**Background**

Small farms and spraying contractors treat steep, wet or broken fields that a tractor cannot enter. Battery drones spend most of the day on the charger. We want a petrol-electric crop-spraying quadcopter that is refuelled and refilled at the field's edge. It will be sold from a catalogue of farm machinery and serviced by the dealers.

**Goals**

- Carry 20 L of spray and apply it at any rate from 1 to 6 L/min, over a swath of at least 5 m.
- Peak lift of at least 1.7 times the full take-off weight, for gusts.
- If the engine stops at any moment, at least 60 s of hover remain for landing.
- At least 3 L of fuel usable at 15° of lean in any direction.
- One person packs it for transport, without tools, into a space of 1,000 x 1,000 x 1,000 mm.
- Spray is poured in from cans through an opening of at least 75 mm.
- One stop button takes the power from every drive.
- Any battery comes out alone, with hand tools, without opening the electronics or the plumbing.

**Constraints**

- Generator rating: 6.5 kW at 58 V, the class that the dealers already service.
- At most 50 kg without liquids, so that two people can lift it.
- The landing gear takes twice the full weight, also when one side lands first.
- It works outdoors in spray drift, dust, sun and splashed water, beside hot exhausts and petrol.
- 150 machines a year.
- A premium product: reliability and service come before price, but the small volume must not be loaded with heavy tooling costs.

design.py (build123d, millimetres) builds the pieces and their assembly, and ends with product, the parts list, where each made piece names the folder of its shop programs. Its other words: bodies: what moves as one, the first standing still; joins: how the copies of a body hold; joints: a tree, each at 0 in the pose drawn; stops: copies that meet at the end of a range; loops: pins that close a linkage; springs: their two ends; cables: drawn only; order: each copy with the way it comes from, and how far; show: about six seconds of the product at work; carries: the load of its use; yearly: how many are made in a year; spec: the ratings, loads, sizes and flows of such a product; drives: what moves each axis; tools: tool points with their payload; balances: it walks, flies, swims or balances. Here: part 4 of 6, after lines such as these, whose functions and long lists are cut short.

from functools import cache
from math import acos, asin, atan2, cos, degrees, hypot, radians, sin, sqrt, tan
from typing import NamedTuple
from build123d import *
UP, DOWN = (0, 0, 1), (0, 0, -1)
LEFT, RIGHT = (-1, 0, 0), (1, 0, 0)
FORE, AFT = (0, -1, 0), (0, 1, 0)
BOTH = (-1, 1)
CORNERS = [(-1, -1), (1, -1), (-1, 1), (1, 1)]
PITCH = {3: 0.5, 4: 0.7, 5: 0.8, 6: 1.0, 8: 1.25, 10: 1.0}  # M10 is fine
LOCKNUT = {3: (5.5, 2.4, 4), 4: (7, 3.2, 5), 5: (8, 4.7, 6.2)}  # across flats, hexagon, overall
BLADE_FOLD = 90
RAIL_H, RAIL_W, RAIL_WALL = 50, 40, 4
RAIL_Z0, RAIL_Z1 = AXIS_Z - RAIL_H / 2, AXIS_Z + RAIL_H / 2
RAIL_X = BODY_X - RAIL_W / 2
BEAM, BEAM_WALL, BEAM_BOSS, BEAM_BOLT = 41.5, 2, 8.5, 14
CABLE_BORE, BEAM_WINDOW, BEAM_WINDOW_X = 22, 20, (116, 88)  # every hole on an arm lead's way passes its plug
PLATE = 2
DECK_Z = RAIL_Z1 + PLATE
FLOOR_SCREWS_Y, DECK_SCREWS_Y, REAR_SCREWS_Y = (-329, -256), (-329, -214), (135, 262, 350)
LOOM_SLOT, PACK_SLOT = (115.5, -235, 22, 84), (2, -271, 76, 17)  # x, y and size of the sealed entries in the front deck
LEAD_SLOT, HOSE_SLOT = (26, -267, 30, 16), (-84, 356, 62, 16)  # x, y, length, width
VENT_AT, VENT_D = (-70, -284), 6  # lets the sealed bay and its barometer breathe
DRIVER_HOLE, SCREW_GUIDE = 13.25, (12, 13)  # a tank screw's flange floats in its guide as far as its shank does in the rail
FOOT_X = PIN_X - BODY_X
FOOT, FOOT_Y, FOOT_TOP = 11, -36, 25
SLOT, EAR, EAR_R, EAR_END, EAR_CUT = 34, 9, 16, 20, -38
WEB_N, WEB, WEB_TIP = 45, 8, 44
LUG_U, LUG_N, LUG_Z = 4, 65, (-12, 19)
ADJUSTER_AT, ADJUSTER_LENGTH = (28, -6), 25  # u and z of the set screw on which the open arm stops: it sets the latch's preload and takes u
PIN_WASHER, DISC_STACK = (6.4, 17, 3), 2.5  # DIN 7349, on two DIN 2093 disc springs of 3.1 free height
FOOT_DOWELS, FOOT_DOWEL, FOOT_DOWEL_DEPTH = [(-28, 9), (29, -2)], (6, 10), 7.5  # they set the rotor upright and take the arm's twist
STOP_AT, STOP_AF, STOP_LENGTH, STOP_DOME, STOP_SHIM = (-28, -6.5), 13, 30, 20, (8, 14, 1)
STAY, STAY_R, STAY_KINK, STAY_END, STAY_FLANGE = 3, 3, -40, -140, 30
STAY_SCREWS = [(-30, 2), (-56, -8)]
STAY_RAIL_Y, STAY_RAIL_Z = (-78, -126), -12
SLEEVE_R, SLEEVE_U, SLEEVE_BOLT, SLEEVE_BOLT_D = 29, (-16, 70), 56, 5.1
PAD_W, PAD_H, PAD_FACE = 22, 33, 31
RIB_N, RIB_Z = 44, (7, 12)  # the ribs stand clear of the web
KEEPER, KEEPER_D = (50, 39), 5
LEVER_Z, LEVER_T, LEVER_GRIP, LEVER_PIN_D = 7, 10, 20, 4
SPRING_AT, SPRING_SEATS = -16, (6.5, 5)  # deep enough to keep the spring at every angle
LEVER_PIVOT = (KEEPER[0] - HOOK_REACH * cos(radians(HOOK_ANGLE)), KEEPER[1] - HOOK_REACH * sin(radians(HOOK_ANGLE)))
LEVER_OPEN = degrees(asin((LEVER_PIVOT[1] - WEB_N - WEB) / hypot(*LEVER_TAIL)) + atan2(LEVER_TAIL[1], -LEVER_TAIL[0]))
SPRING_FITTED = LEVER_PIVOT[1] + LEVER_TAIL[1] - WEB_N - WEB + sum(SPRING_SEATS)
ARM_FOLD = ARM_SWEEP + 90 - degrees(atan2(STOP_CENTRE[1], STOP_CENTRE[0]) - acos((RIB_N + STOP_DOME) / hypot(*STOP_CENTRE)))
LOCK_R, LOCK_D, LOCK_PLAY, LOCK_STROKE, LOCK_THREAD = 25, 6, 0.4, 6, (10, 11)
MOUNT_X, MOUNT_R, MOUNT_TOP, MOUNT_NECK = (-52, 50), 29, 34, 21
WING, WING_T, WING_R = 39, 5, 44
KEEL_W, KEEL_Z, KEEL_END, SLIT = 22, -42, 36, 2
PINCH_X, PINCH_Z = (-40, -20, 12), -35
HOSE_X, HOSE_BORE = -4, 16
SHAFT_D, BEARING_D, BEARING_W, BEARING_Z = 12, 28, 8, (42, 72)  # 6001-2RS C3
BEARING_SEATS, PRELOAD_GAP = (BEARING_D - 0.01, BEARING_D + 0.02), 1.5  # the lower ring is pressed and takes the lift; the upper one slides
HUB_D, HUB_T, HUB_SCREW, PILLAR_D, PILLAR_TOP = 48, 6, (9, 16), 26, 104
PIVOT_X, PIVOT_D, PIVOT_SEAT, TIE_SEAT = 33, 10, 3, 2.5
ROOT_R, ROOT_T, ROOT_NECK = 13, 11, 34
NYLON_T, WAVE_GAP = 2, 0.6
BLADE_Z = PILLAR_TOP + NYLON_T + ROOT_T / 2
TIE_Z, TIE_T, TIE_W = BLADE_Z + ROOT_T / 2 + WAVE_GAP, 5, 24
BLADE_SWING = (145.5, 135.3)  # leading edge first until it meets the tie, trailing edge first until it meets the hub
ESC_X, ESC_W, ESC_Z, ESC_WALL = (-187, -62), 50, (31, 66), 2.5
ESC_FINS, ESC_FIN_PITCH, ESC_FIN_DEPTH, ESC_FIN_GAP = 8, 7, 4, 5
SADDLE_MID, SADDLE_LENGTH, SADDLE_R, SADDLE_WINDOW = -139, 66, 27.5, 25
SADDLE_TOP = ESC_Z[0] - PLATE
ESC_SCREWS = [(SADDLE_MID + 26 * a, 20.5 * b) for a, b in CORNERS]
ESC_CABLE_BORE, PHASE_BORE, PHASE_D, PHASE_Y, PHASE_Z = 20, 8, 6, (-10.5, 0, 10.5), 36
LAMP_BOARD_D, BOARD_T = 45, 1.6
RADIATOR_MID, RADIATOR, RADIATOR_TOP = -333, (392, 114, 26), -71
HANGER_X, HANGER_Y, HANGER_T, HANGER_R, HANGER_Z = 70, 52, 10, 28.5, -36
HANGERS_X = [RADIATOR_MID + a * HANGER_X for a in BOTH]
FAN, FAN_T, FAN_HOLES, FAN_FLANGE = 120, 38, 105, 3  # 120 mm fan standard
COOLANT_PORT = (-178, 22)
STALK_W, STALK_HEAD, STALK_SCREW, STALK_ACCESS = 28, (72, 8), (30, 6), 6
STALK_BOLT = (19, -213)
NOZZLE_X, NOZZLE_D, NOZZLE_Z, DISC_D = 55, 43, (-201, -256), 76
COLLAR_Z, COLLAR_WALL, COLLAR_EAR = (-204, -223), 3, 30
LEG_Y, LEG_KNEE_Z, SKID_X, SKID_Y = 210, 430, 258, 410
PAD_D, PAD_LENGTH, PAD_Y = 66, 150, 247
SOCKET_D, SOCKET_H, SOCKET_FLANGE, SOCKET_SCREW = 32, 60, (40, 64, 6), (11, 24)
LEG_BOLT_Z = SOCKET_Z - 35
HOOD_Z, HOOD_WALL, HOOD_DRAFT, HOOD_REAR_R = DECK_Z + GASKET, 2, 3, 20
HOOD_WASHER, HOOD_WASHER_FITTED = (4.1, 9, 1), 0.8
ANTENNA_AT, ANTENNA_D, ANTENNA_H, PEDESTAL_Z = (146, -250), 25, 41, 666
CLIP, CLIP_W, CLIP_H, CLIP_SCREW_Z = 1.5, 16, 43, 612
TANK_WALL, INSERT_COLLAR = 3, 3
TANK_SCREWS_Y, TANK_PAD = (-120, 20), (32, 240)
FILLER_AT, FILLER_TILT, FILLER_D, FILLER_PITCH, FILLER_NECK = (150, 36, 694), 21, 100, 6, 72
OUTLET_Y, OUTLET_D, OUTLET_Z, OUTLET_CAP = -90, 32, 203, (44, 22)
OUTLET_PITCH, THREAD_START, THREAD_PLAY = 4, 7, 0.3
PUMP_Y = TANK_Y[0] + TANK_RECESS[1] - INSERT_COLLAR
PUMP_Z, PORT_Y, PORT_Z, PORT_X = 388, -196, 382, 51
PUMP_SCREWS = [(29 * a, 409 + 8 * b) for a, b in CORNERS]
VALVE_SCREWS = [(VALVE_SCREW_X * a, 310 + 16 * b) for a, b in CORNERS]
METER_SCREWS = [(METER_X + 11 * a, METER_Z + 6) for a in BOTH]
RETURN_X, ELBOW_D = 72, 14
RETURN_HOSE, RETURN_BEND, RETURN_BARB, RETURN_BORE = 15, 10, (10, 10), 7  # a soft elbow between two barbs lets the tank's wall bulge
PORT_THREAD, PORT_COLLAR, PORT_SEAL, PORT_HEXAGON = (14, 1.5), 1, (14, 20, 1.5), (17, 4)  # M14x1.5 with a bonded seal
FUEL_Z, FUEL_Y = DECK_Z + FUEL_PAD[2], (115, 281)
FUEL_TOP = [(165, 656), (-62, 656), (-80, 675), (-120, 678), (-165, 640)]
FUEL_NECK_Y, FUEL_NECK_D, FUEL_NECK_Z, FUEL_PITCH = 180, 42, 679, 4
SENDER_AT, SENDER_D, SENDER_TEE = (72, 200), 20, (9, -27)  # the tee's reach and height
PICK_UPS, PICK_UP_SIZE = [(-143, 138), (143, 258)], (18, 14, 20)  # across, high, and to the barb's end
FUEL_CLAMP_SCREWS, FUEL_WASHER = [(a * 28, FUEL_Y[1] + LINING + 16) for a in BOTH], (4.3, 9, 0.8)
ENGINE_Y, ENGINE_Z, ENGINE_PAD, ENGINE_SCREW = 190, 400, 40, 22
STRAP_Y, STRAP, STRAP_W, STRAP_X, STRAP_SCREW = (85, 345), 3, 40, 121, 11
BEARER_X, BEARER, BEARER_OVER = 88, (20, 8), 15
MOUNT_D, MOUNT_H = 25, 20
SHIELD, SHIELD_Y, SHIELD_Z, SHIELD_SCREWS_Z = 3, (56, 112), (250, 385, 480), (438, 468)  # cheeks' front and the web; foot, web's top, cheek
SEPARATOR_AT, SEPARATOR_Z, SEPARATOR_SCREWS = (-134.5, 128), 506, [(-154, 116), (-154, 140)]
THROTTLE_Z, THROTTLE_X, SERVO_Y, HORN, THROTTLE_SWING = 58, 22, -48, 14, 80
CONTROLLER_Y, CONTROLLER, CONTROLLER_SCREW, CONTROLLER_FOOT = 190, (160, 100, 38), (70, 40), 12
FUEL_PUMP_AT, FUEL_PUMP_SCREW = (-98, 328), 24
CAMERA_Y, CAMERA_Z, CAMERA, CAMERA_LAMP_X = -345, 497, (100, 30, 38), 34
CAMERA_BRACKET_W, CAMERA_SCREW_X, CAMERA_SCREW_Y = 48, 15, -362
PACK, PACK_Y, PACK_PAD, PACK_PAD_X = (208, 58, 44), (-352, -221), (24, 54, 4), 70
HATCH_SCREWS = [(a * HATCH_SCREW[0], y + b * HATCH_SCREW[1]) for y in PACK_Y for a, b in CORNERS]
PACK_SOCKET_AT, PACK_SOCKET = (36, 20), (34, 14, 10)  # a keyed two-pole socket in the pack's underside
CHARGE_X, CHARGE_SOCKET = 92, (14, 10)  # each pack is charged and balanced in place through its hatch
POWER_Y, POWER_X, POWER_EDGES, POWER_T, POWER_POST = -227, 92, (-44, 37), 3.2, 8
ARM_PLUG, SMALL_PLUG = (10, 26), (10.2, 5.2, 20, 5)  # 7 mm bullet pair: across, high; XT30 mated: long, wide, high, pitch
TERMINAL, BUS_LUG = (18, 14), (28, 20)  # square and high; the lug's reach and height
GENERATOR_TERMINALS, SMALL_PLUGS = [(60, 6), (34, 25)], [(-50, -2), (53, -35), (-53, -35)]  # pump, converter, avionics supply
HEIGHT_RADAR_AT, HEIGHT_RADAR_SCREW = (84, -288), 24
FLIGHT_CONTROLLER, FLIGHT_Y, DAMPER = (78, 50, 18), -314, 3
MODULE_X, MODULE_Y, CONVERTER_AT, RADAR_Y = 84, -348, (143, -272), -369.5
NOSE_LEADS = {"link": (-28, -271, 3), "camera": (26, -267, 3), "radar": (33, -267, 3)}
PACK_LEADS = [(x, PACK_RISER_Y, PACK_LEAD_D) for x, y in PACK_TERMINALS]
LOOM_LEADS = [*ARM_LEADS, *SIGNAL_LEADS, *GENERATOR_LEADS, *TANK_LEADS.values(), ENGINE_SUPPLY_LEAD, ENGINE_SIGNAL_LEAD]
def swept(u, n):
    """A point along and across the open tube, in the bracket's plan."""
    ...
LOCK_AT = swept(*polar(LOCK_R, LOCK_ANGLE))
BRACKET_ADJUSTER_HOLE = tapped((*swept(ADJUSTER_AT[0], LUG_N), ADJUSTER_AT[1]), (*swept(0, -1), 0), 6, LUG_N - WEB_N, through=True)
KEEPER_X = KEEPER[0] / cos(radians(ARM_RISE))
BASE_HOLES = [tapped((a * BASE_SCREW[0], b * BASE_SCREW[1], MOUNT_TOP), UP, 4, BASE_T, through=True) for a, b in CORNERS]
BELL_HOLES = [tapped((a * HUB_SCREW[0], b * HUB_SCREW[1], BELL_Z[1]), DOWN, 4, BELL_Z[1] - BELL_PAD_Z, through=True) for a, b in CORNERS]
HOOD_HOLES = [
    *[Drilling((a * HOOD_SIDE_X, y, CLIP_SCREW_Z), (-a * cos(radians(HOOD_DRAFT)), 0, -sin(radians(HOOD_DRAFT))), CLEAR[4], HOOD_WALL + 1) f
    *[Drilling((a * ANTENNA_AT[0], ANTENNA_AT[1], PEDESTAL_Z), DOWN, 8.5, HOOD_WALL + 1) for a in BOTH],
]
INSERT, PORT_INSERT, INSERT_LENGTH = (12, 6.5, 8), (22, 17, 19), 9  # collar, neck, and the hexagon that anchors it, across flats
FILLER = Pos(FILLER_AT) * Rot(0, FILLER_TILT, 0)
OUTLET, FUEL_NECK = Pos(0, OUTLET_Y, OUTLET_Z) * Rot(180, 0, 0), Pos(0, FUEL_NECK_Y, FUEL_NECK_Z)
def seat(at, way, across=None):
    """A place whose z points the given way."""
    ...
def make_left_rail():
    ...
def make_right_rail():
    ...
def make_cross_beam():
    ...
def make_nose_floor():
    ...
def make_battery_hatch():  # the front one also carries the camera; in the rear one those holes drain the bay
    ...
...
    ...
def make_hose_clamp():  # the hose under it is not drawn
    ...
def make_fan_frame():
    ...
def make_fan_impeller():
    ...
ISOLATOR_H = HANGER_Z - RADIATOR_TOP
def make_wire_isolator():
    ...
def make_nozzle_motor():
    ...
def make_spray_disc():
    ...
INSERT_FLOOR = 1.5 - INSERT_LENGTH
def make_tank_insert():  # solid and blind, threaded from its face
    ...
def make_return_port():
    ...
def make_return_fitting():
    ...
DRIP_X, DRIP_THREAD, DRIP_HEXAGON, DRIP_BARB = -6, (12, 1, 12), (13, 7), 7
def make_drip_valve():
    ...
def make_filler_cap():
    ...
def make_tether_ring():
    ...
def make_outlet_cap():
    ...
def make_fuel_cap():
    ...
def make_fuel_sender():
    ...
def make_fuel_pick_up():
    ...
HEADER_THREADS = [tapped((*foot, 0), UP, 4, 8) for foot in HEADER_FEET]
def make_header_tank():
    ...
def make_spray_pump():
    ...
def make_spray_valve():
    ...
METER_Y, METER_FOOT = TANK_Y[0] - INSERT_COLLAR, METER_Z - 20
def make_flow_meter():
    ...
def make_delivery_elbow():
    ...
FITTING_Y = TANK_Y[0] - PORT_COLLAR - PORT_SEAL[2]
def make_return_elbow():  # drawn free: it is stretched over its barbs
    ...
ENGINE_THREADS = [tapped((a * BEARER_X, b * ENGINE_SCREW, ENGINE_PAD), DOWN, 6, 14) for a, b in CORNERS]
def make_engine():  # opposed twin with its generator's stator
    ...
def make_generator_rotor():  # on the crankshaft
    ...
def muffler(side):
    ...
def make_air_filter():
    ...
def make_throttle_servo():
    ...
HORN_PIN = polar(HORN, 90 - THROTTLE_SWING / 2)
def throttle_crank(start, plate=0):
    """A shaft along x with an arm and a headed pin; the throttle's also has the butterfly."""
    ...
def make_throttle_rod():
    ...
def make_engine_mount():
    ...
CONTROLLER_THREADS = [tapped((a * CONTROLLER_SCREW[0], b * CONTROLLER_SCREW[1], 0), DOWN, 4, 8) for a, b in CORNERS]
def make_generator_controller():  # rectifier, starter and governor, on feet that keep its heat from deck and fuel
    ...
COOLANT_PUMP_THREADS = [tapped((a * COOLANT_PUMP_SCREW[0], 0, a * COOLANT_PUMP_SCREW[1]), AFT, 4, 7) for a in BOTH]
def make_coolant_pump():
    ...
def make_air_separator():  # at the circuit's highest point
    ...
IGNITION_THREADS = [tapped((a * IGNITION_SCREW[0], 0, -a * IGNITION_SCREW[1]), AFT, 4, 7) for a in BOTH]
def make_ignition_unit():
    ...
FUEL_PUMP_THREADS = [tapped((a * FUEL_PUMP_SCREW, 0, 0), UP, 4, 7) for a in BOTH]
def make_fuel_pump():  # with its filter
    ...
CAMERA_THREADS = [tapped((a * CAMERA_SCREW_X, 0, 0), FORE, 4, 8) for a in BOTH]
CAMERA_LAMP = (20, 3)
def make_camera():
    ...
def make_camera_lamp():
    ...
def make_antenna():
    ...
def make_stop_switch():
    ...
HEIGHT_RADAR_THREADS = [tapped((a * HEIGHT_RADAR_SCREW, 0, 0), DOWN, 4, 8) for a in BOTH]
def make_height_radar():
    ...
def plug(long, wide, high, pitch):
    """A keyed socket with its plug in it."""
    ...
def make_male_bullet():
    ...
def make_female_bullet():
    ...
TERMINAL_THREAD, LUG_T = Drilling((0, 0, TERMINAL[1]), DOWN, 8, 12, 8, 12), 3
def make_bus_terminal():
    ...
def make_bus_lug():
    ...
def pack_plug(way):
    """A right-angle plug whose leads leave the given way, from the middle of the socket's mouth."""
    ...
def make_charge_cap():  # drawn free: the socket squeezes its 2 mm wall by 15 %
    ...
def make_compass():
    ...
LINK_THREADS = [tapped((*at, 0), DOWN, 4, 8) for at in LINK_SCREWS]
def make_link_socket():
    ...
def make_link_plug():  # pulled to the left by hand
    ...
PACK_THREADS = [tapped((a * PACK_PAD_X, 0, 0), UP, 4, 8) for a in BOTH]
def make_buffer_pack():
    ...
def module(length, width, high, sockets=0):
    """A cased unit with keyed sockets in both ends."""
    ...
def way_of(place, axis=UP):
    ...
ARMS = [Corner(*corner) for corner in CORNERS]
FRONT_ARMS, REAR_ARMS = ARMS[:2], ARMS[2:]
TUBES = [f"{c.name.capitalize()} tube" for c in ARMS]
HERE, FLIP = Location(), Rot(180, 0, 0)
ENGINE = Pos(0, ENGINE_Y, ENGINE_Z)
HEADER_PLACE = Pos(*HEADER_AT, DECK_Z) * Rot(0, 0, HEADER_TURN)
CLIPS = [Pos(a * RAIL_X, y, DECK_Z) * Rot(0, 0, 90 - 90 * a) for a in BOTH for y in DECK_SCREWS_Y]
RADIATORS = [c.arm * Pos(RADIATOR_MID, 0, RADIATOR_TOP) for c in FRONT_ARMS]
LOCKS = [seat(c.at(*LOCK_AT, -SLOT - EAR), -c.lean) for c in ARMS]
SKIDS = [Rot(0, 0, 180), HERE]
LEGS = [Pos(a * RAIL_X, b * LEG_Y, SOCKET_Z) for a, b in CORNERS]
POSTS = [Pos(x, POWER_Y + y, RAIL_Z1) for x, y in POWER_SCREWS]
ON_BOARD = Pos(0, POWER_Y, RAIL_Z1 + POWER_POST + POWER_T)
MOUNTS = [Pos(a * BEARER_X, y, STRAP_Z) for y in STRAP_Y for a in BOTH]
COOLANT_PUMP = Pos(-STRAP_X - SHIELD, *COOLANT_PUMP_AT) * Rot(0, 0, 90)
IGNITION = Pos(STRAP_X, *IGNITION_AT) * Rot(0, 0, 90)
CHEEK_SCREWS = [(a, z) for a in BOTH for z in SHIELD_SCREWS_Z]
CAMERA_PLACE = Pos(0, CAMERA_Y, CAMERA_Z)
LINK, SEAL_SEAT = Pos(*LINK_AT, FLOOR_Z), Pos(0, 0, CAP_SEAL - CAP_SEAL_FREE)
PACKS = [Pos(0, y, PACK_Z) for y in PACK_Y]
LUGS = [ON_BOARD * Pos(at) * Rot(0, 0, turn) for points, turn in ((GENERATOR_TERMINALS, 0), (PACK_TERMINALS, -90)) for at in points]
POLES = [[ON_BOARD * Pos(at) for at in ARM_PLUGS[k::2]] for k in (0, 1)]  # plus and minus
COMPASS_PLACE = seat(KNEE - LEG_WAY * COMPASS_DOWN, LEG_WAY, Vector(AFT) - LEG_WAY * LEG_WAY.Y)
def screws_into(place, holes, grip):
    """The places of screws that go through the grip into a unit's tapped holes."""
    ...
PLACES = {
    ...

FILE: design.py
    "Fold stop": [seat(c.at(FOOT - FOOT_X + STOP_SHIM[2], *STOP_AT), (c.side, 0, 0), c.lean) for c in ARMS],
    "Left stay": [c.level for c in ARMS if c.side < 0],
    "Right stay": [c.level for c in ARMS if c.side > 0],
    "Stay screw": [seat(c.at(x, y, -SLOT - EAR - STAY), -c.lean) for c in ARMS for x, y in STAY_SCREWS],
    "Stay rail screw": [seat((c.level * Pos(c.side * (STAY - FOOT_X), y, STAY_RAIL_Z)).position, (c.side, 0, 0)) for c in ARMS for y in STAY_RAIL_Y],
    "Hinge pin": [c.bracket * Pos(0, 0, PIN_TOP) for c in ARMS],
    "Disc springs": [seat(c.at(0, 0, -SLOT - EAR - STAY), -c.lean) for c in ARMS],
    "Pin washer": [seat(c.at(0, 0, PIN_TOP - PIN_LENGTH), -c.lean) for c in ARMS],
    "Pin screw": [seat(c.at(0, 0, PIN_TOP - PIN_LENGTH - PIN_WASHER[2]), -c.lean) for c in ARMS],
    "Latch lever": [c.lever for c in ARMS],
    "Latch pin": [seat(c.at(*swept(*LEVER_PIVOT), LUG_Z[0] + 0.5), c.lean) for c in ARMS],
    "Latch spring": [seat(c.at(*swept(LEVER_PIVOT[0] + SPRING_AT, WEB_N + WEB - SPRING_SEATS[0]), LEVER_Z), c.across) for c in ARMS],
    "Latch adjuster": [seat(c.at(*swept(ADJUSTER_AT[0], RIB_N + ADJUSTER_LENGTH), ADJUSTER_AT[1]), c.across) for c in ARMS],
    "Adjuster nut": [seat(c.at(*BRACKET_ADJUSTER_HOLE.at), c.across, c.along) for c in ARMS],
    "Lock body": LOCKS,
    "Lock pin": LOCKS,
    "Root sleeve": [c.sleeve for c in ARMS],
    "Hinge bush": [seat(c.pin + c.lean * a * PAD_FACE, c.lean * a) for c in ARMS for a in BOTH],
    "Keeper pin": [seat(c.pin + c.out * KEEPER_X + c.across * KEEPER[1] - c.lean * 12, c.lean) for c in ARMS],
    **{name: [c.arm] for name, c in zip(TUBES, ARMS)},
    "Root bolt": [c.sleeve * Rot(90 - 90 * c.end, 0, 0) * Pos(SLEEVE_BOLT, 0, SLEEVE_R) for c in ARMS],
    "Root nut": [c.sleeve * Rot(90 + 90 * c.end, 0, 0) * Pos(SLEEVE_BOLT, 0, SLEEVE_R) for c in ARMS],
    "Motor mount": [c.arm for c in ARMS],
    "Hose sleeve": [c.arm * Pos(HOSE_X, 0, KEEL_Z) for c in REAR_ARMS],
    "Pinch screw": [c.arm * seat((x, KEEL_W / 2, PINCH_Z), AFT) for c in ARMS for x in PINCH_X],
    "Tube screw": [c.arm * seat((0, MOUNT_R, 0), AFT) for c in ARMS],
    "Motor base": [c.arm for c in ARMS],
    "Base screw": [at for c in ARMS for at in screws_into(c.arm, BASE_HOLES, WING_T)],
    "Stator": [c.arm for c in ARMS],
    "Bearing outer ring": [c.arm * Pos(0, 0, z) for c in ARMS for z in BEARING_Z],
    "Bearing inner ring": [c.arm * Pos(0, 0, z) for c in ARMS for z in BEARING_Z],
    "Bearing spacer": [c.arm * Pos(0, 0, BEARING_Z[0] + BEARING_W) for c in ARMS],
    "Preload washer": [c.arm * Pos(0, 0, BEARING_Z[1] - PRELOAD_GAP) for c in ARMS],
    "Motor shaft": [c.rotor for c in ARMS],
    "Shaft washer": [c.arm * Pos(0, 0, BEARING_Z[0]) * FLIP for c in ARMS],
    "Shaft screw": [c.arm * Pos(0, 0, BEARING_Z[0] - 1.2) * FLIP for c in ARMS],
    "Motor bell": [c.rotor for c in ARMS],
    "Magnet ring": [c.rotor for c in ARMS],
    "Propeller hub": [c.rotor for c in ARMS],

    "Hub screw": [at for c in ARMS for at in screws_into(c.rotor, BELL_HOLES, HUB_T)],
    "Pivot sleeve": [at * Pos(0, 0, PILLAR_TOP - PIVOT_SEAT) for c in ARMS for at in c.blades],
    "Blade washer": [at * Pos(0, 0, PILLAR_TOP) for c in ARMS for at in c.blades],
    "Clockwise blade": [at * Pos(0, 0, BLADE_Z) for c in ARMS if c.clockwise for at in c.blades],
    "Anticlockwise blade": [at * Pos(0, 0, BLADE_Z) for c in ARMS if not c.clockwise for at in c.blades],
    "Wave spring": [at * Pos(0, 0, BLADE_Z + ROOT_T / 2) for c in ARMS for at in c.blades],
    "Hub tie": [c.rotor * Pos(0, 0, TIE_Z) for c in ARMS],
    "Blade bolt": [at * Pos(0, 0, TIE_Z + TIE_T) for c in ARMS for at in c.blades],
    "Controller saddle": [c.arm for c in ARMS],
    "Controller floor": [c.arm * Pos(0, 0, SADDLE_TOP) for c in ARMS],
    "Floor grommet": [c.arm * Pos(SADDLE_MID, 0, ESC_Z[0]) for c in ARMS],
    "Phase grommet": [c.arm * seat(hole.at, RIGHT) for c in ARMS for hole in PHASE_HOLES],
    "Controller case": [c.arm for c in ARMS],
    "Motor controller": [c.arm for c in ARMS],
    "Case screw": [c.arm * Pos(x, y, ESC_Z[1] - ESC_FIN_DEPTH - 2) for c in ARMS for x, y in ESC_SCREWS],
    "Green lens": [c.arm * seat((MOUNT_X[1], 0, 0), RIGHT, DOWN) for c in FRONT_ARMS],
    "Red lens": [c.arm * seat((MOUNT_X[1], 0, 0), RIGHT, DOWN) for c in REAR_ARMS],
    "Lamp board": [c.arm * seat((MOUNT_X[1] + LENS_SEAT - BOARD_T, 0, 0), RIGHT, DOWN) for c in ARMS],
    "Radiator hanger": [c.arm * seat((x - HANGER_T / 2, 0, 0), RIGHT, AFT) for c in FRONT_ARMS for x in HANGERS_X],
    "Hanger screw": [c.arm * seat((x, HANGER_R, 0), AFT) for c in FRONT_ARMS for x in HANGERS_X],
    "Radiator": RADIATORS,
    "Hose clamp": [at * seat((COOLANT_PORT[0] - 9, a * COOLANT_PORT[1], COOLANT_Z), LEFT, DOWN) for at in RADIATORS for a in BOTH],
    "Wire isolator": [at * Pos(a * HANGER_X, b * HANGER_Y, 0) for at in RADIATORS for a, b in CORNERS],
    "Isolator screw": [at * Pos(a * HANGER_X, b * HANGER_Y, ISOLATOR_H + 6) for at in RADIATORS for a, b in CORNERS],
    "Fan frame": [at * Pos(0, 0, -RADIATOR[2]) for at in RADIATORS],
    "Fan impeller": [at * Pos(0, 0, -RADIATOR[2]) for at in RADIATORS],
    "Fan screw": [screw for at in RADIATORS for screw in screws_into(at, RADIATOR_THREADS[4:], FAN_FLANGE)],
    "Nozzle stalk": [c.arm for c in REAR_ARMS],
    "Stalk screw": [c.arm * Pos(a * STALK_SCREW[0], a * STALK_SCREW[1], KEEL_Z - STALK_HEAD[1]) * FLIP for c in REAR_ARMS for a in BOTH],
    "Nozzle collar": [c.arm for c in REAR_ARMS],
    "Collar bolt": [c.arm * seat((STALK_BOLT[0], c.side * STALK_W / 2, STALK_BOLT[1]), (0, c.side, 0)) for c in REAR_ARMS],
    "Collar nut": [c.arm * seat((STALK_BOLT[0], -c.side * STALK_W / 2, STALK_BOLT[1]), (0, -c.side, 0)) for c in REAR_ARMS],
    "Nozzle screw": [c.arm * seat((NOZZLE_X + COLLAR_EAR, 6, STALK_BOLT[1]), AFT) for c in REAR_ARMS],
    "Nozzle nut": [c.arm * seat((NOZZLE_X + COLLAR_EAR, -6, STALK_BOLT[1]), FORE) for c in REAR_ARMS],
    "Nozzle motor": [c.arm * Pos(NOZZLE_X, 0, 0) for c in REAR_ARMS],
    "Spray disc": [c.arm * Pos(NOZZLE_X, 0, 0) for c in REAR_ARMS],
    "Drip valve": [c.arm * Pos(NOZZLE_X + DRIP_X, 0, NOZZLE_Z[0]) * Rot(0, 0, 30) for c in REAR_ARMS],
    "Leg socket": LEGS,
    "Socket shim": LEGS[2:],
    "Socket screw": [at * Pos(a * SOCKET_SCREW[0], b * SOCKET_SCREW[1], -SOCKET_FLANGE[2]) * FLIP for at in LEGS for a, b in CORNERS],
    "Skid": SKIDS,
    "Foot pad": [at * seat((SKID_X, a * PAD_Y, PAD_D / 2), AFT) for at in SKIDS for a in BOTH],
    "Compass": [COMPASS_PLACE],
    "Leg bolt": [seat((a * (RAIL_X + SOCKET_D / 2), b * LEG_Y, LEG_BOLT_Z), (a, 0, 0)) for a, b in CORNERS],
    "Leg nut": [seat((a * (RAIL_X - SOCKET_D / 2), b * LEG_Y, LEG_BOLT_Z), (-a, 0, 0)) for a, b in CORNERS],
    "Rear deck": [Pos(0, 0, RAIL_Z1)],
    "Rear deck screw": [Pos(a * RAIL_X, y, DECK_Z) for a in BOTH for y in REAR_SCREWS_Y],
    "Generator controller": [Pos(0, CONTROLLER_Y, RAIL_Z1)],
    "Controller screw": screws_into(Pos(0, CONTROLLER_Y, RAIL_Z1), CONTROLLER_THREADS, PLATE),
    "Header tank": [HEADER_PLACE],
    "Header screw": screws_into(HEADER_PLACE, HEADER_THREADS, PLATE),
    "Fuel pump": [Pos(*FUEL_PUMP_AT, DECK_Z)],
    "Fuel pump screw": screws_into(Pos(*FUEL_PUMP_AT, DECK_Z), FUEL_PUMP_THREADS, PLATE),
    "Fuel tank": [HERE],
    "Fuel pad": [Pos(0, 0, DECK_Z)],
    "Lip lining": [HERE],
    "Clamp lining": [HERE],
    "Fuel clamp": [HERE],
    "Fuel clamp nut": [Pos(*at, RAIL_Z1) * FLIP for at in FUEL_CLAMP_SCREWS],
    "Fuel clamp washer": [Pos(*at, DECK_Z + PLATE) for at in FUEL_CLAMP_SCREWS],
    "Fuel clamp screw": [Pos(*at, DECK_Z + PLATE + FUEL_WASHER[2]) for at in FUEL_CLAMP_SCREWS],
    "Fuel cap": [FUEL_NECK],
    "Fuel seal": [FUEL_NECK * SEAL_SEAT],
    "Fuel sender": [Pos(*SENDER_AT, FUEL_TOP[0][1])],
    "Fuel pick-up": [Pos(*at, FUEL_Z + TANK_WALL + 0.1) for at in PICK_UPS],  # the moulding runs a little thick in its corners
    "Cradle strap": [Pos(0, y, 0) for y in STRAP_Y],
    "Strap screw": [Pos(a * RAIL_X, y + b * STRAP_SCREW, RAIL_Z0 - STRAP) * FLIP for y in STRAP_Y for a, b in CORNERS],
    "Engine mount": MOUNTS,
    "Lower mount screw": [at * Pos(0, 0, -STRAP) * FLIP for at in MOUNTS],
    "Upper mount screw": [at * Pos(0, 0, MOUNT_H + BEARER[1]) for at in MOUNTS],
    "Engine bearer": [Pos(a * BEARER_X, 0, ENGINE_Z + ENGINE_PAD + BEARER[1] / 2) for a in BOTH],
    "Engine bolt": screws_into(ENGINE, ENGINE_THREADS, BEARER[1]),
    "Engine": [ENGINE],
    "Generator rotor": [ENGINE * Rot(-90, 0, 0)],
    "Left muffler": [ENGINE],
    "Right muffler": [ENGINE],
    "Air filter": [ENGINE],
    "Throttle servo": [ENGINE],
    "Servo horn": [ENGINE * Pos(0, SERVO_Y, THROTTLE_Z)],
    "Throttle": [ENGINE * Pos(0, 0, THROTTLE_Z)],
    "Throttle rod": [ENGINE * Pos(0, 0, THROTTLE_Z)],
    "Heat shield": [HERE],
    "Cheek nut": [seat((a * (STRAP_X - STRAP), STRAP_Y[0], z), (-a, 0, 0)) for a, z in CHEEK_SCREWS],
    "Cheek screw": [seat((a * (STRAP_X + SHIELD), STRAP_Y[0], z), (a, 0, 0)) for a, z in CHEEK_SCREWS],
    "Coolant pump": [COOLANT_PUMP],
    "Ignition unit": [IGNITION],
    "Shield screw": screws_into(COOLANT_PUMP, COOLANT_PUMP_THREADS, SHIELD) + screws_into(IGNITION, IGNITION_THREADS, SHIELD),
    "Air separator": [Pos(*SEPARATOR_AT, SEPARATOR_Z)],
    "Separator screw": [Pos(*at, RAIL_Z0 - 4) * FLIP for at in SEPARATOR_SCREWS],
    "Spray tank": [HERE],
    "Spray tank insert": [at for at, sizes, proud in MOULDED_IN if sizes == INSERT],
    "Spray tank screw": [Pos(a * RAIL_X, y, RAIL_Z1 - RAIL_WALL) * FLIP for a in BOTH for y in TANK_SCREWS_Y],
    "Tank pad": [Pos(a * RAIL_X, sum(TANK_SCREWS_Y) / 2, RAIL_Z1) for a in BOTH],
    "Screw guide": [Pos(a * RAIL_X, y, RAIL_Z0) for a in BOTH for y in TANK_SCREWS_Y],
    "Return port": [RETURN_PORT],
    "Return seal": [RETURN_PORT * Pos(0, 0, PORT_COLLAR)],
    "Return fitting": [seat((RETURN_X, FITTING_Y, PORT_Z), FORE)],
    "Return clamp": [seat((PORT_X + 2, PORT_Y, PORT_Z), RIGHT, DOWN), seat((RETURN_X, FITTING_Y - PORT_HEXAGON[1] - 2, PORT_Z), FORE, DOWN)],
    "Outlet seal": [OUTLET * SEAL_SEAT],
    "Filler seal": [FILLER * SEAL_SEAT],
    "Tether ring": [FILLER],
    "Filler cap": [FILLER],
    "Outlet cap": [OUTLET],
    "Spray pump": [HERE],
    "Spray valve": [HERE],
    "Flow meter": [HERE],
    "Delivery elbow": [HERE],
    "Return elbow": [HERE],
    "Pump screw": [seat((x, y - 3, z), FORE) for y, points in ((PUMP_Y, PUMP_SCREWS + VALVE_SCREWS), (METER_Y, METER_SCREWS)) for x, z in points],
    "Camera bracket": [HERE],
    "Camera bracket screw": [Pos(a * CAMERA_SCREW_X, CAMERA_SCREW_Y, HATCH_Z - PLATE) * FLIP for a in BOTH],
    "Camera": [CAMERA_PLACE],
    "Camera lamp": [CAMERA_PLACE * seat((a * CAMERA_LAMP_X, CAMERA_LAMP[1] - CAMERA[1], 0), FORE) for a in BOTH],
    "Camera screw": screws_into(CAMERA_PLACE, CAMERA_THREADS, PLATE),
    "Height radar": [Pos(*HEIGHT_RADAR_AT, FLOOR_Z)],
    "Radar screw": screws_into(Pos(*HEIGHT_RADAR_AT, FLOOR_Z), HEIGHT_RADAR_THREADS, PLATE),
    "Buffer pack": PACKS,
    "Battery hatch": [Pos(0, y, HATCH_Z) for y in PACK_Y],
    "Hatch nut": [Pos(a * CAMERA_SCREW_X, CAMERA_SCREW_Y, FLOOR_Z) for a in BOTH],
    "Hatch screw": [Pos(*at, HATCH_Z) * FLIP for at in HATCH_SCREWS],
    "Charge cap": [at * Pos(CHARGE_X, 0, 0) for at in PACKS],
    "Battery pad": [Pos(a * PACK_PAD_X, y, FLOOR_Z) for y in PACK_Y for a in BOTH],
    "Pack screw": [screw for at in PACKS for screw in screws_into(at, PACK_THREADS, PLATE + PACK_PAD[2])],
    "Front pack plug": [PACKS[0] * Pos(PACK_SOCKET_AT)],
    "Rear pack plug": [PACKS[1] * Pos(PACK_SOCKET_AT)],
    "Link socket": [LINK],
    "Link plug": [LINK],
    "Link screw": screws_into(LINK, LINK_THREADS, PLATE),
    "Lead edging": [Pos(*LEAD_SLOT[:2], FLOOR_Z)],
    "Hose edging": [Pos(*HOSE_SLOT[:2], RAIL_Z1)],
    "Front deck": [Pos(0, 0, RAIL_Z1)],
    "Left entry": [Pos(0, 0, RAIL_Z1)],
    "Right entry": [Pos(0, 0, RAIL_Z1)],
    "Middle entry": [Pos(0, 0, RAIL_Z1)],
    "Vent patch": [Pos(*VENT_AT, DECK_Z)],
    "Board standoff": POSTS,
    "Power board": [Pos(0, POWER_Y, RAIL_Z1 + POWER_POST)],
    "Bus terminal": LUGS,
    "Bus lug": LUGS,
    "Terminal screw": [at * Pos(0, 0, TERMINAL[1] + LUG_T) for at in LUGS],
    "Plus socket": POLES[0],
    "Plus plug": [at * Pos(0, 0, ARM_PLUG[1]) * FLIP for at in POLES[0]],
    "Minus plug": POLES[1],
    "Minus socket": [at * Pos(0, 0, ARM_PLUG[1]) * FLIP for at in POLES[1]],
    "Small plug": [ON_BOARD * Pos(at) for at in SMALL_PLUGS],
    "Board screw": [at * Pos(0, 0, POWER_POST + POWER_T) for at in POSTS],
    "Flight controller": [Pos(0, FLIGHT_Y, DECK_Z + DAMPER)],
    "Damping pad": [Pos(0, FLIGHT_Y, DECK_Z)],
    "RTK receiver": [Pos(-MODULE_X, MODULE_Y, DECK_Z)],
    "Radio": [Pos(MODULE_X, MODULE_Y, DECK_Z)],
    "Obstacle radar": [Pos(0, RADAR_Y, DECK_Z)],
    "Converter": [Pos(*CONVERTER_AT, DECK_Z) * Rot(0, 0, 90)],
    "Avionics supply": [Pos(-CONVERTER_AT[0], CONVERTER_AT[1], DECK_Z) * Rot(0, 0, 90)],
    "Hood clip": CLIPS,
    "Clip nut": [at * CLIP_NUT for at in CLIPS],
    "Deck screw": [at * Pos(0, 0, CLIP) for at in CLIPS],
    "Hood gasket": [Pos(0, 0, DECK_Z)],
    "Hood": [HERE],
    "Hood washer": screws_into(HERE, HOOD_HOLES[:4], 0),
    "Hood screw": screws_into(HERE, HOOD_HOLES[:4], HOOD_WASHER_FITTED),
    "Antenna": [Pos(a * ANTENNA_AT[0], ANTENNA_AT[1], PEDESTAL_Z) for a in BOTH],
    "Antenna nut": [Pos(a * ANTENNA_AT[0], ANTENNA_AT[1], PEDESTAL_Z - HOOD_WALL) * FLIP for a in BOTH],
}


def copies(name, piece):
    return [at * piece for at in PLACES[name]]


if __name__ == "__main__":
    assembly = Compound(children=[
        *copies("Left rail", make_left_rail()),  # Left rail
        *copies("Right rail", make_right_rail()),  # Right rail
        *copies("Small rail nut", clinch_nut(4)),  # Small rail nut
        *copies("Large rail nut", clinch_nut(5)),  # Large rail nut
        *copies("Stop switch", make_stop_switch()),  # Stop switch
        *copies("Switch nut", nut(16, 19, 3)),  # Switch nut
        *copies("Cross beam", make_cross_beam()),  # Cross beam
        *copies("Beam bush", grommet(BEAM_WINDOW - 1.6, BEAM_WINDOW, BEAM_WALL + 1, 1.2)),  # Beam bush
        *copies("Nose floor", make_nose_floor()),  # Nose floor
        *copies("Nose bumper", make_nose_bumper()),  # Nose bumper
        *copies("Floor screw", button_screw(4, 8)),  # Floor screw
        *copies("Floor nut", clinch_nut(4)),  # Floor nut
        *copies("Left bracket", make_left_bracket()),  # Left bracket
        *copies("Right bracket", make_right_bracket()),  # Right bracket
        *copies("Foot dowel", dowel(*FOOT_DOWEL)),  # Foot dowel
        *copies("Bracket bolt", cap_screw(6, 30)),  # Bracket bolt
        *copies("Cable bush", grommet(CABLE_BORE - 2, CABLE_BORE, FOOT + RAIL_WALL, 1.3)),  # Cable bush
        *copies("Stop shim", ring(*STOP_SHIM)),  # Stop shim
        *copies("Fold stop", make_fold_stop()),  # Fold stop
        *copies("Left stay", make_left_stay()),  # Left stay
        *copies("Right stay", make_right_stay()),  # Right stay
        *copies("Stay screw", button_screw(5, 10)),  # Stay screw
        *copies("Stay rail screw", button_screw(5, 10)),  # Stay rail screw
        *copies("Hinge pin", make_hinge_pin()),  # Hinge pin
        *copies("Disc springs", make_disc_springs()),  # Disc springs
        *copies("Pin washer", ring(*PIN_WASHER)),  # Pin washer
        *copies("Pin screw", button_screw(6, 12)),  # Pin screw
        *copies("Latch lever", make_latch_lever()),  # Latch lever
        *copies("Latch pin", dowel(LEVER_PIN_D, 30)),  # Latch pin
        *copies("Latch spring", make_latch_spring()),  # Latch spring
        *copies("Latch adjuster", set_screw(6, ADJUSTER_LENGTH)),  # Latch adjuster
        *copies("Adjuster nut", nut(6, 10, 3)),  # Adjuster nut
        *copies("Lock body", make_lock_body()),  # Lock body
        *copies("Lock pin", make_lock_pin()),  # Lock pin
        *copies("Root sleeve", make_root_sleeve()),  # Root sleeve
        *copies("Hinge bush", make_hinge_bush()),  # Hinge bush
        *copies("Keeper pin", dowel(KEEPER_D, 24)),  # Keeper pin
        *copies("Front left tube", arm_tube(*CORNERS[0])),  # Front left tube
        *copies("Front right tube", arm_tube(*CORNERS[1])),  # Front right tube
        *copies("Rear left tube", arm_tube(*CORNERS[2])),  # Rear left tube
        *copies("Rear right tube", arm_tube(*CORNERS[3])),  # Rear right tube
        *copies("Root bolt", cap_screw(5, 70)),  # Root bolt
        *copies("Root nut", nut(5, *LOCKNUT[5])),  # Root nut
        *copies("Motor mount", make_motor_mount()),  # Motor mount
        *copies("Hose sleeve", ring(HOSE_BORE - 2, HOSE_BORE, 19)),  # Hose sleeve
        *copies("Pinch screw", cap_screw(4, 20)),  # Pinch screw
        *copies("Tube screw", button_screw(4, 6)),  # Tube screw
        *copies("Motor base", make_motor_base()),  # Motor base
        *copies("Base screw", cap_screw(4, 10)),  # Base screw
        *copies("Stator", make_stator()),  # Stator
        *copies("Bearing outer ring", ring(17.1, BEARING_D, BEARING_W)),  # Bearing outer ring
        *copies("Bearing inner ring", ring(SHAFT_D, 17.06, BEARING_W)),  # Bearing inner ring
        *copies("Bearing spacer", make_bearing_spacer()),  # Bearing spacer
        *copies("Preload washer", ring(22, 27.5, PRELOAD_GAP)),  # Preload washer
        *copies("Motor shaft", make_motor_shaft()),  # Motor shaft
        *copies("Shaft washer", ring(5.3, 15, 1.2)),  # Shaft washer
        *copies("Shaft screw", button_screw(5, 12)),  # Shaft screw
        *copies("Motor bell", make_motor_bell()),  # Motor bell
        *copies("Magnet ring", make_magnet_ring()),  # Magnet ring
        *copies("Propeller hub", make_propeller_hub()),  # Propeller hub
        *copies("Hub screw", button_screw(4, 14)),  # Hub screw
        *copies("Pivot sleeve", make_pivot_sleeve()),  # Pivot sleeve
        *copies("Blade washer", ring(10.5, 20, NYLON_T)),  # Blade washer
        *copies("Clockwise blade", make_clockwise_blade()),  # Clockwise blade
        *copies("Anticlockwise blade", make_anticlockwise_blade()),  # Anticlockwise blade
        *copies("Wave spring", ring(10.5, 20, WAVE_GAP)),  # Wave spring
        *copies("Hub tie", make_hub_tie()),  # Hub tie
        *copies("Blade bolt", button_screw(6, 30)),  # Blade bolt
        *copies("Controller saddle", make_controller_saddle()),  # Controller saddle
        *copies("Controller floor", make_controller_floor()),  # Controller floor
        *copies("Floor grommet", grommet(17.6, ESC_CABLE_BORE, 8, 1.5)),  # Floor grommet
        *copies("Phase grommet", grommet(PHASE_D, PHASE_BORE, ESC_WALL, 0.8)),  # Phase grommet
        *copies("Controller case", make_controller_case()),  # Controller case
        *copies("Motor controller", make_motor_controller()),  # Motor controller
        *copies("Case screw", cap_screw(3, 35)),  # Case screw
        *copies("Green lens", make_lamp_lens()),  # Green lens
        *copies("Red lens", make_lamp_lens()),  # Red lens
        *copies("Lamp board", make_lamp_board()),  # Lamp board
        *copies("Radiator hanger", make_radiator_hanger()),  # Radiator hanger
        *copies("Hanger screw", button_screw(4, 6)),  # Hanger screw
        *copies("Radiator", make_radiator()),  # Radiator
        *copies("Hose clamp", make_hose_clamp()),  # Hose clamp
        *copies("Wire isolator", make_wire_isolator()),  # Wire isolator
        *copies("Isolator screw", button_screw(4, 12)),  # Isolator screw
        *copies("Fan frame", make_fan_frame()),  # Fan frame
        *copies("Fan impeller", make_fan_impeller()),  # Fan impeller
        *copies("Fan screw", cap_screw(4, 10)),  # Fan screw
        *copies("Nozzle stalk", make_nozzle_stalk()),  # Nozzle stalk
        *copies("Stalk screw", button_screw(4, 16)),  # Stalk screw
        *copies("Nozzle collar", make_nozzle_collar()),  # Nozzle collar
        *copies("Collar bolt", button_screw(5, 35)),  # Collar bolt
        *copies("Collar nut", nut(5, *LOCKNUT[5])),  # Collar nut
        *copies("Nozzle screw", cap_screw(3, 16)),  # Nozzle screw
        *copies("Nozzle nut", nut(3, *LOCKNUT[3])),  # Nozzle nut
        *copies("Nozzle motor", make_nozzle_motor()),  # Nozzle motor
        *copies("Spray disc", make_spray_disc()),  # Spray disc
        *copies("Drip valve", make_drip_valve()),  # Drip valve
        *copies("Leg socket", make_leg_socket()),  # Leg socket
        *copies("Socket shim", make_socket_shim()),  # Socket shim
        *copies("Socket screw", cap_screw(5, 14)),  # Socket screw
        *copies("Skid", make_skid()),  # Skid
        *copies("Foot pad", make_foot_pad()),  # Foot pad
        *copies("Compass", make_compass()),  # Compass
        *copies("Leg bolt", button_screw(5, 40)),  # Leg bolt
        *copies("Leg nut", nut(5, *LOCKNUT[5])),  # Leg nut
        *copies("Rear deck", make_rear_deck()),  # Rear deck
        *copies("Rear deck screw", button_screw(4, 8)),  # Rear deck screw
        *copies("Generator controller", make_generator_controller()),  # Generator controller
        *copies("Controller screw", button_screw(4, 8)),  # Controller screw
        *copies("Header tank", make_header_tank()),  # Header tank
        *copies("Header screw", button_screw(4, 8)),  # Header screw
        *copies("Fuel pump", make_fuel_pump()),  # Fuel pump
        *copies("Fuel pump screw", button_screw(4, 8)),  # Fuel pump screw
        *copies("Fuel tank", make_fuel_tank()),  # Fuel tank
        *copies("Fuel pad", make_fuel_pad()),  # Fuel pad
        *copies("Lip lining", fuel_lining(0)),  # Lip lining
        *copies("Clamp lining", fuel_lining(1)),  # Clamp lining
        *copies("Fuel clamp", make_fuel_clamp()),  # Fuel clamp
        *copies("Fuel clamp nut", clinch_nut(4)),  # Fuel clamp nut
        *copies("Fuel clamp washer", ring(*FUEL_WASHER)),  # Fuel clamp washer
        *copies("Fuel clamp screw", button_screw(4, 8)),  # Fuel clamp screw
        *copies("Fuel cap", make_fuel_cap()),  # Fuel cap
        *copies("Fuel seal", cap_seal(FUEL_NECK_D, 26)),  # Fuel seal

        *copies("Fuel sender", make_fuel_sender()),  # Fuel sender
        *copies("Fuel pick-up", make_fuel_pick_up()),  # Fuel pick-up
        *copies("Cradle strap", make_cradle_strap()),  # Cradle strap
        *copies("Strap screw", button_screw(5, 10)),  # Strap screw
        *copies("Engine mount", make_engine_mount()),  # Engine mount
        *copies("Lower mount screw", button_screw(6, 10)),  # Lower mount screw
        *copies("Upper mount screw", button_screw(6, 16)),  # Upper mount screw
        *copies("Engine bearer", make_engine_bearer()),  # Engine bearer
        *copies("Engine bolt", cap_screw(6, 20)),  # Engine bolt
        *copies("Engine", make_engine()),  # Engine
        *copies("Generator rotor", make_generator_rotor()),  # Generator rotor
        *copies("Left muffler", muffler(-1)),  # Left muffler
        *copies("Right muffler", muffler(1)),  # Right muffler
        *copies("Air filter", make_air_filter()),  # Air filter
        *copies("Throttle servo", make_throttle_servo()),  # Throttle servo
        *copies("Servo horn", throttle_crank(8.05)),  # Servo horn
        *copies("Throttle", throttle_crank(-18, 25.6)),  # Throttle
        *copies("Throttle rod", make_throttle_rod()),  # Throttle rod
        *copies("Heat shield", make_heat_shield()),  # Heat shield
        *copies("Cheek nut", clinch_nut(5)),  # Cheek nut
        *copies("Cheek screw", button_screw(5, 10)),  # Cheek screw
        *copies("Coolant pump", make_coolant_pump()),  # Coolant pump
        *copies("Ignition unit", make_ignition_unit()),  # Ignition unit
        *copies("Shield screw", button_screw(4, 8)),  # Shield screw
        *copies("Air separator", make_air_separator()),  # Air separator
        *copies("Separator screw", button_screw(4, 10)),  # Separator screw
        *copies("Spray tank", make_spray_tank()),  # Spray tank
        *copies("Tank pad", make_tank_pad()),  # Tank pad
        *copies("Screw guide", ring(*SCREW_GUIDE, RAIL_H - RAIL_WALL)),  # Screw guide
        *copies("Return port", make_return_port()),  # Return port
        *copies("Return seal", ring(*PORT_SEAL)),  # Return seal
        *copies("Return fitting", make_return_fitting()),  # Return fitting
        *copies("Return clamp", ear_clamp(RETURN_HOSE)),  # Return clamp
        *copies("Spray tank insert", make_tank_insert()),  # Spray tank insert
        *copies("Spray tank screw", flange_screw(4, 12)),  # Spray tank screw
        *copies("Filler seal", cap_seal(FILLER_D, FILLER_BORE - 2)),  # Filler seal
        *copies("Tether ring", make_tether_ring()),  # Tether ring
        *copies("Filler cap", make_filler_cap()),  # Filler cap
        *copies("Outlet cap", make_outlet_cap()),  # Outlet cap
        *copies("Outlet seal", cap_seal(OUTLET_D, 18)),  # Outlet seal
        *copies("Spray pump", make_spray_pump()),  # Spray pump
        *copies("Spray valve", make_spray_valve()),  # Spray valve
        *copies("Flow meter", make_flow_meter()),  # Flow meter
        *copies("Delivery elbow", make_delivery_elbow()),  # Delivery elbow
        *copies("Return elbow", make_return_elbow()),  # Return elbow
        *copies("Pump screw", flange_screw(4, 10)),  # Pump screw
        *copies("Camera bracket", make_camera_bracket()),  # Camera bracket
        *copies("Camera bracket screw", button_screw(4, 6)),  # Camera bracket screw
        *copies("Camera", make_camera()),  # Camera
        *copies("Camera lamp", make_camera_lamp()),  # Camera lamp
        *copies("Camera screw", button_screw(4, 8)),  # Camera screw
        *copies("Height radar", make_height_radar()),  # Height radar
        *copies("Radar screw", button_screw(4, 8)),  # Radar screw
        *copies("Buffer pack", make_buffer_pack()),  # Buffer pack
        *copies("Battery hatch", make_battery_hatch()),  # Battery hatch
        *copies("Hatch nut", clinch_nut(4)),  # Hatch nut
        *copies("Hatch screw", button_screw(4, 8)),  # Hatch screw
        *copies("Charge cap", make_charge_cap()),  # Charge cap
        *copies("Battery pad", make_battery_pad()),  # Battery pad
        *copies("Pack screw", button_screw(4, 12)),  # Pack screw
        *copies("Front pack plug", pack_plug(AFT)),  # Front pack plug
        *copies("Rear pack plug", pack_plug(LEFT)),  # Rear pack plug
        *copies("Link socket", make_link_socket()),  # Link socket
        *copies("Link plug", make_link_plug()),  # Link plug
        *copies("Link screw", button_screw(4, 8)),  # Link screw
        *copies("Lead edging", edging(*LEAD_SLOT[2:])),  # Lead edging
        *copies("Hose edging", edging(*HOSE_SLOT[2:])),  # Hose edging
        *copies("Front deck", make_front_deck()),  # Front deck
        *copies("Left entry", cable_entry(loom_slot(-1), LOOM_LEADS)),  # Left entry
        *copies("Right entry", cable_entry(loom_slot(1), LOOM_LEADS)),  # Right entry
        *copies("Middle entry", cable_entry(PACK_SLOT, [*PACK_LEADS, *NOSE_LEADS.values()])),  # Middle entry
        *copies("Vent patch", make_vent_patch()),  # Vent patch
        *copies("Board standoff", ring(3, 4.2, POWER_POST)),  # Board standoff
        *copies("Power board", make_power_board()),  # Power board
        *copies("Board screw", button_screw(3, 8)),  # Board screw
        *copies("Bus terminal", make_bus_terminal()),  # Bus terminal
        *copies("Bus lug", make_bus_lug()),  # Bus lug
        *copies("Terminal screw", button_screw(8, 12)),  # Terminal screw
        *copies("Plus socket", make_female_bullet()),  # Plus socket
        *copies("Plus plug", make_male_bullet()),  # Plus plug
        *copies("Minus plug", make_male_bullet()),  # Minus plug
        *copies("Minus socket", make_female_bullet()),  # Minus socket
        *copies("Small plug", plug(*SMALL_PLUG)),  # Small plug
        *copies("Flight controller", module(*FLIGHT_CONTROLLER, 4)),  # Flight controller
        *copies("Damping pad", make_damping_pad()),  # Damping pad
        *copies("RTK receiver", module(56, 44, 16, 2)),  # RTK receiver
        *copies("Radio", module(56, 44, 22, 2)),  # Radio
        *copies("Obstacle radar", module(70, 14, 40, 1)),  # Obstacle radar
        *copies("Converter", module(84, 26, 22, 1)),  # Converter
        *copies("Avionics supply", module(56, 26, 18, 1)),  # Avionics supply
        *copies("Hood clip", make_hood_clip()),  # Hood clip
        *copies("Clip nut", clinch_nut(4)),  # Clip nut
        *copies("Deck screw", button_screw(4, 10)),  # Deck screw
        *copies("Hood gasket", make_hood_gasket()),  # Hood gasket
        *copies("Hood", make_hood()),  # Hood
        *copies("Hood washer", ring(*HOOD_WASHER)),  # Hood washer
        *copies("Hood screw", button_screw(4, 8)),  # Hood screw
        *copies("Antenna", make_antenna()),  # Antenna
        *copies("Antenna nut", nut(8, 13, 4)),  # Antenna nut
    ])


# The product

BAR, BILLET, PROFILE, SHEET = "aluminium 6061-T6", "aluminium 7075-T6", "aluminium 6063-T6", "aluminium 5052-H32"
BLACK, SLATE, POWDER = "#1d1e20 anodised aluminium", "#3b4048 anodised aluminium", "#1d1d1d paint"
GENERATOR = "water-cooled two-stroke twin generator set 58 V 6.5 kW, with mufflers, air filter, throttle servo, rotor guard, crank pick-up and coolant probe"
MOTOR = "frameless outrunner motor 100 x 28, 36 slots in insulated 0.2 mm laminations on a light-alloy hub, 42 magnets N42SH, 65 rpm/V, 58 V 5.5 kW peak"
PROPELLER = "carbon and epoxy blade of a 48 inch folding propeller, {}, steel-bushed, from a pair matched to 0.2 g, rated 3,300 rpm"
TUBE = "roll-wrapped carbon fibre tube 50 x 46, cut and drilled for the {} arm"
FAN_UNIT = "sealed fan with brushless motor 120 x 38, 12 V 10 W"
NOZZLE = "centrifugal nozzle with motor and driver, 58 V 250 W, 5 L/min"
ARM_LOCK = "indexing plunger M10x1 with hardened 6 mm pin, 6 mm stroke and its spring, 8 to 20 N"
CAMERA_UNIT = "pilot's camera with two lamps, 12 V 8 W"
FILLER_CAP = "vented tank cap 100 mm with EPDM seal"
FUEL_CAP = "vented fuel cap 42 mm with NBR seal"
OUTLET_FITTING = "tank outlet cap 32 mm with strainer, EPDM seal and 12 mm swivel elbow"
LINK_UNIT = "battery link: sealed series box with a self-latching solid-state contactor 100 V 500 A, precharge, current sensor and two watched trip inputs, and loop plug with a 350 A fuse"
PACK_CONNECTOR = "polarised two-pole battery plug IP67, 300 A, 500 A for a minute, {} entry"
BULLET_HALF = "{} 7 mm bullet connector in a {} housing, 150 A"
CABLE_ENTRY = "split EPDM membrane cable entry {} x {}, IP66, pierced to suit"


def made(folder, material, finish, **more):
    return {"folder": folder, "material": material, "finish": finish, **more}


def unit(name, finish, grams, **more):
    return {"bought": name, "finish": finish, "grams": grams, **more}


def locked(screw):
    return {"bought": f"{screw} with threadlocking patch"}


def listed(vector):
    return [round(v, 5) for v in Vector(vector)]


def thread(d, pitch, start, end, male=True):
    return {"male": male, "d": d, "pitch": pitch, "from": listed(start), "to": listed(end)}


def threads(holes):
    return [thread(h.tap, PITCH[h.tap], h.at, Vector(h.at) + Vector(h.along) * h.thread, False) for h in holes]


def flanged(d, length, grams):
    name = f"flanged button head socket screw ISO 7380-2 M{d}x{length}, stainless, with threadlocking patch"
    return unit(name, "stainless steel", grams, threads=[thread(d, PITCH[d], (0, 0, 0), (0, 0, -length))])


INSERT_THREAD = thread(4, PITCH[4], (0, 0, INSERT_COLLAR), (0, 0, INSERT_FLOOR), False)


def every(*pieces):
    return [f"{piece}-{k + 1}" for piece in pieces for k in range(len(PLACES[piece]))]


def place_of(copy):
    piece, number = copy.rsplit("-", 1)
    return PLACES[piece][int(number) - 1]


def at_corner(corner, *pieces):
    return [copy for copy in every(*pieces) if place_of(copy).position.X * corner.side > 0 and place_of(copy).position.Y * corner.end > 0]


def on_side(side, *pieces):
    return [copy for copy in every(*pieces) if place_of(copy).position.X * side > 0]


def nearest(copy, *hosts):
    return min(every(*hosts), key=lambda host: (place_of(host).position - place_of(copy).position).length)


def joined(piece, how, *hosts):
    return [[copy, nearest(copy, *hosts), how] for copy in every(piece)]


BLADES, BRACKETS, LENSES = ("Clockwise blade", "Anticlockwise blade"), ("Left bracket", "Right bracket"), ("Green lens", "Red lens")
RAILS = {-1: "Left rail-1", 1: "Right rail-1"}
ARM_PIECES = (
    "Root sleeve", "Hinge bush", "Keeper pin", *TUBES, "Root bolt", "Root nut", "Motor mount", "Hose sleeve", "Pinch screw", "Tube screw", "Motor base", "Base screw", "Stator",
    "Bearing outer ring", "Preload washer", "Controller saddle", "Controller floor", "Floor grommet", "Phase grommet", "Controller case", "Motor controller", "Case screw",
    *LENSES, "Lamp board", "Radiator hanger", "Hanger screw", "Radiator", "Hose clamp", "Wire isolator", "Isolator screw", "Fan frame", "Fan screw",
    "Nozzle stalk", "Stalk screw", "Nozzle collar", "Collar bolt", "Collar nut", "Nozzle screw", "Nozzle nut", "Nozzle motor", "Drip valve",
)
ROTOR_PIECES = (
    "Bearing inner ring", "Bearing spacer", "Motor shaft", "Shaft washer", "Shaft screw", "Motor bell", "Magnet ring",
    "Propeller hub", "Hub screw", "Pivot sleeve", "Blade washer", "Wave spring", "Hub tie", "Blade bolt",
)
BOARD_PLUGS, ENTRIES = ("Bus terminal", "Plus socket", "Minus plug", "Small plug"), ("Left entry", "Right entry", "Middle entry")
MODULES = ("RTK receiver", "Radio", "Obstacle radar", "Converter", "Avionics supply")
GENERATOR_PIECES = ("Engine", "Generator rotor", "Left muffler", "Right muffler", "Air filter", "Throttle servo", "Servo horn", "Throttle", "Throttle rod")


def hinge(name, on, at, axis, **more):
    return {"name": name, "type": "hinge", "on": on, "moves": name, "at": listed(at), "axis": listed(axis), **more}


def drive(joint, by, rated, peak, rpm):
    return {"joint": joint, "by": by, "rated": rated, "peak": peak, "speed": rpm * 6}


def blades_folded(corner):
    return {f"{corner.name} blade 1": BLADE_FOLD, f"{corner.name} blade 2": -BLADE_FOLD}


def unlocked(corner):
    return {**blades_folded(corner), f"{corner.name} lock": LOCK_STROKE}


def released(corner):
    return {**unlocked(corner), f"{corner.name} latch": LEVER_OPEN}


KEEPER_CLEAR = 12  # degrees of fold at which the lever falls onto its heel
bodies = {"frame": every("Left rail")}
joints, stops, springs, drives = [], [], [], []
for c in ARMS:
    arm, rotor, latch, lock = (f"{c.name} {part}" for part in ("arm", "rotor", "latch", "lock"))
    (bracket,), (sleeve,), (lever,), (keeper,) = (at_corner(c, *pieces) for pieces in (BRACKETS, ["Root sleeve"], ["Latch lever"], ["Keeper pin"]))
    bodies |= {arm: at_corner(c, *ARM_PIECES), rotor: at_corner(c, *ROTOR_PIECES), latch: [lever], lock: at_corner(c, "Lock pin")}
    front = FRONT_ARMS[c.side > 0]
    first = released(c) if c is front else {**released(front), f"{front.name} arm": ARM_FOLD, **released(c)}
    joints += [
        hinge(latch, "frame", c.lever.position, c.lean * c.side, range=[0, LEVER_OPEN], after={**unlocked(c), arm: KEEPER_CLEAR}),
        hinge(lock, "frame", c.at(*LOCK_AT, -SLOT - EAR), -c.lean, type="slide", range=[0, LOCK_STROKE], holds_by=at_corner(c, "Lock body", "Lock pin")),
        hinge(arm, "frame", c.pin, c.lean * -c.side, range=[0, ARM_FOLD], after=first, holds_by=[lever, keeper]),  # and by the lock, open or folded
        hinge(rotor, arm, c.on_arm(0, 0, BEARING_Z[1]), DOWN if c.clockwise else UP),
    ]
    stops += [
        {"joint": latch, "at": 0, "between": [lever, bracket]},
        {"joint": latch, "at": LEVER_OPEN, "between": [lever, bracket]},
        *[{"joint": lock, "at": end, "between": at_corner(c, "Lock pin", "Lock body")} for end in (0, LOCK_STROKE)],
        {"joint": arm, "at": 0, "between": [sleeve, *at_corner(c, "Latch adjuster")]},
        {"joint": arm, "at": ARM_FOLD, "between": [sleeve, *at_corner(c, "Fold stop")]},
    ]
    (spring,) = at_corner(c, "Latch spring")
    springs += [{"copy": spring, "from": ["frame", listed(place_of(spring).position)], "to": [latch, listed((place_of(spring) * Pos(0, 0, SPRING_FITTED)).position)]}]
    drives += [drive(rotor, at_corner(c, "Stator", "Magnet ring"), 9, 19, 2800)]
    for k, blade_copy in enumerate(at_corner(c, *BLADES)):
        name = f"{c.name} blade {k + 1}"
        bodies[name] = [blade_copy]
        ahead = -1 if c.clockwise else 1
        ends = {ahead * BLADE_SWING[0]: at_corner(c, "Hub tie")[0], -ahead * BLADE_SWING[1]: at_corner(c, "Propeller hub")[0]}
        joints += [hinge(name, rotor, place_of(blade_copy).position, UP, range=sorted(ends), holds_by=[nearest(blade_copy, "Wave spring"), blade_copy])]
        stops += [{"joint": name, "at": angle, "between": [blade_copy, other]} for angle, other in ends.items()]
    name, pair, rating = (f"{c.name} fan", ("Fan frame", "Fan impeller"), (0.02, 0.04, 4000)) if c is front else (f"{c.name} disc", ("Nozzle motor", "Spray disc"), (0.15, 0.2, 16000))
    bodies[name] = at_corner(c, pair[1])
    joints += [hinge(name, arm, (place_of(*bodies[name]) * Pos(0, 0, -FAN_T / 2 if c is front else NOZZLE_Z[1])).position, UP)]
    drives += [drive(name, at_corner(c, *pair), *rating)]

THROTTLE_PIN, HORN_END = ((ENGINE * Pos(THROTTLE_X + 4.6, y + HORN_PIN[0], THROTTLE_Z + HORN_PIN[1])).position for y in (0, SERVO_Y))
bodies |= {"crankshaft": every("Generator rotor"), "servo horn": every("Servo horn"), "throttle rod": every("Throttle rod"), "throttle": every("Throttle"),
           "filler cap": every("Filler cap", "Filler seal"), "fuel cap": every("Fuel cap", "Fuel seal"), "outlet cap": every("Outlet cap", "Outlet seal")}
joints += [
    hinge("crankshaft", "frame", ENGINE.position, AFT),
    hinge("servo horn", "frame", place_of("Servo horn-1").position, RIGHT, range=[0, THROTTLE_SWING]),
    hinge("throttle rod", "servo horn", HORN_END, RIGHT),
    hinge("throttle", "frame", place_of("Throttle-1").position, RIGHT),
    hinge("filler cap", "frame", FILLER.position, way_of(FILLER), type="screw", pitch=FILLER_PITCH, range=[0, 2160], comes_out=True),
    hinge("fuel cap", "frame", place_of("Fuel cap-1").position, UP, type="screw", pitch=FUEL_PITCH, range=[0, 2160], comes_out=True),
    hinge("outlet cap", "frame", OUTLET.position, DOWN, type="screw", pitch=OUTLET_PITCH, range=[0, 1800], comes_out=True),
]
drives += [drive("crankshaft", every("Engine", "Generator rotor"), 10, 11, 7000), drive("servo horn", every("Throttle servo", "Servo horn"), 0.5, 1.2, 60)]

joins = [
    *[[copy, RAILS[side], "press"] for side in BOTH for copy in on_side(side, "Small rail nut", "Large rail nut")],
    ["Nose bumper-1", "Nose floor-1", "weld"],
    *joined("Floor nut", "press", "Nose floor"),
    *joined("Beam bush", "press", "Cross beam"),
    *joined("Hose sleeve", "glue", "Motor mount"),
    ["Lead edging-1", "Nose floor-1", "glue"],
    ["Hose edging-1", "Rear deck-1", "glue"],
    ["Compass-1", "Skid-1", "glue"],
    *[[copy, RAILS[side], "glue"] for side in BOTH for copy in on_side(side, "Screw guide")],
    *joined("Hatch nut", "press", "Battery hatch"),
    *joined("Charge cap", "press", "Buffer pack"),
    # sprung contacts
    *[join for piece in ("Front pack plug", "Rear pack plug") for join in joined(piece, "press", "Buffer pack")],
    *joined("Plus plug", "press", "Plus socket"),
    *joined("Minus socket", "press", "Minus plug"),
    ["Link plug-1", "Link socket-1", "press"],
    *joined("Foot dowel", "press", *BRACKETS),
    *joined("Hose clamp", "clamp", "Radiator"),
    *joined("Cheek nut", "press", "Cradle strap"),
    *joined("Tether ring", "press", "Spray tank"),
    *[[copy, RAILS[side], "glue"] for side, copy in zip(BOTH, every("Tank pad"))],
    *joined("Cable bush", "press", *BRACKETS),
    *joined("Floor grommet", "press", "Controller floor"),
    *joined("Phase grommet", "press", "Controller case"),
    *joined("Latch pin", "press", *BRACKETS),
    *joined("Hinge bush", "press", "Root sleeve"),
    *joined("Keeper pin", "press", "Root sleeve"),
    *joined("Root sleeve", "glue", *TUBES),
    *joined("Controller saddle", "glue", *TUBES),
    *joined("Radiator hanger", "glue", *TUBES),
    *joined("Motor mount", "clamp", *TUBES),
    *joined("Bearing outer ring", "press", "Motor base")[::2],
    *joined("Stator", "glue", "Motor base"),
    *joined("Motor shaft", "press", "Motor bell"),
    *joined("Magnet ring", "glue", "Motor bell"),
    *joined("Motor controller", "glue", "Controller case"),  # potted, with its heat spreader on the roof
    *[join for lens in LENSES for join in joined(lens, "glue", "Motor mount")],
    *joined("Lamp board", "glue", *LENSES),
    *joined("Nozzle collar", "clamp", "Nozzle motor"),
    *[[copy, f"Skid-{k // 2 + 1}", "glue"] for k, copy in enumerate(every("Foot pad"))],
    *joined("Fuel pad", "glue", "Rear deck"),
    *joined("Lip lining", "glue", "Rear deck"),
    *joined("Clamp lining", "glue", "Fuel clamp"),
    *joined("Fuel pick-up", "rests", "Fuel tank"),  # its stiff nylon tube keeps it in its corner
    *joined("Fuel clamp nut", "press", "Rear deck"),
    *joined("Fuel sender", "snap", "Fuel tank"),
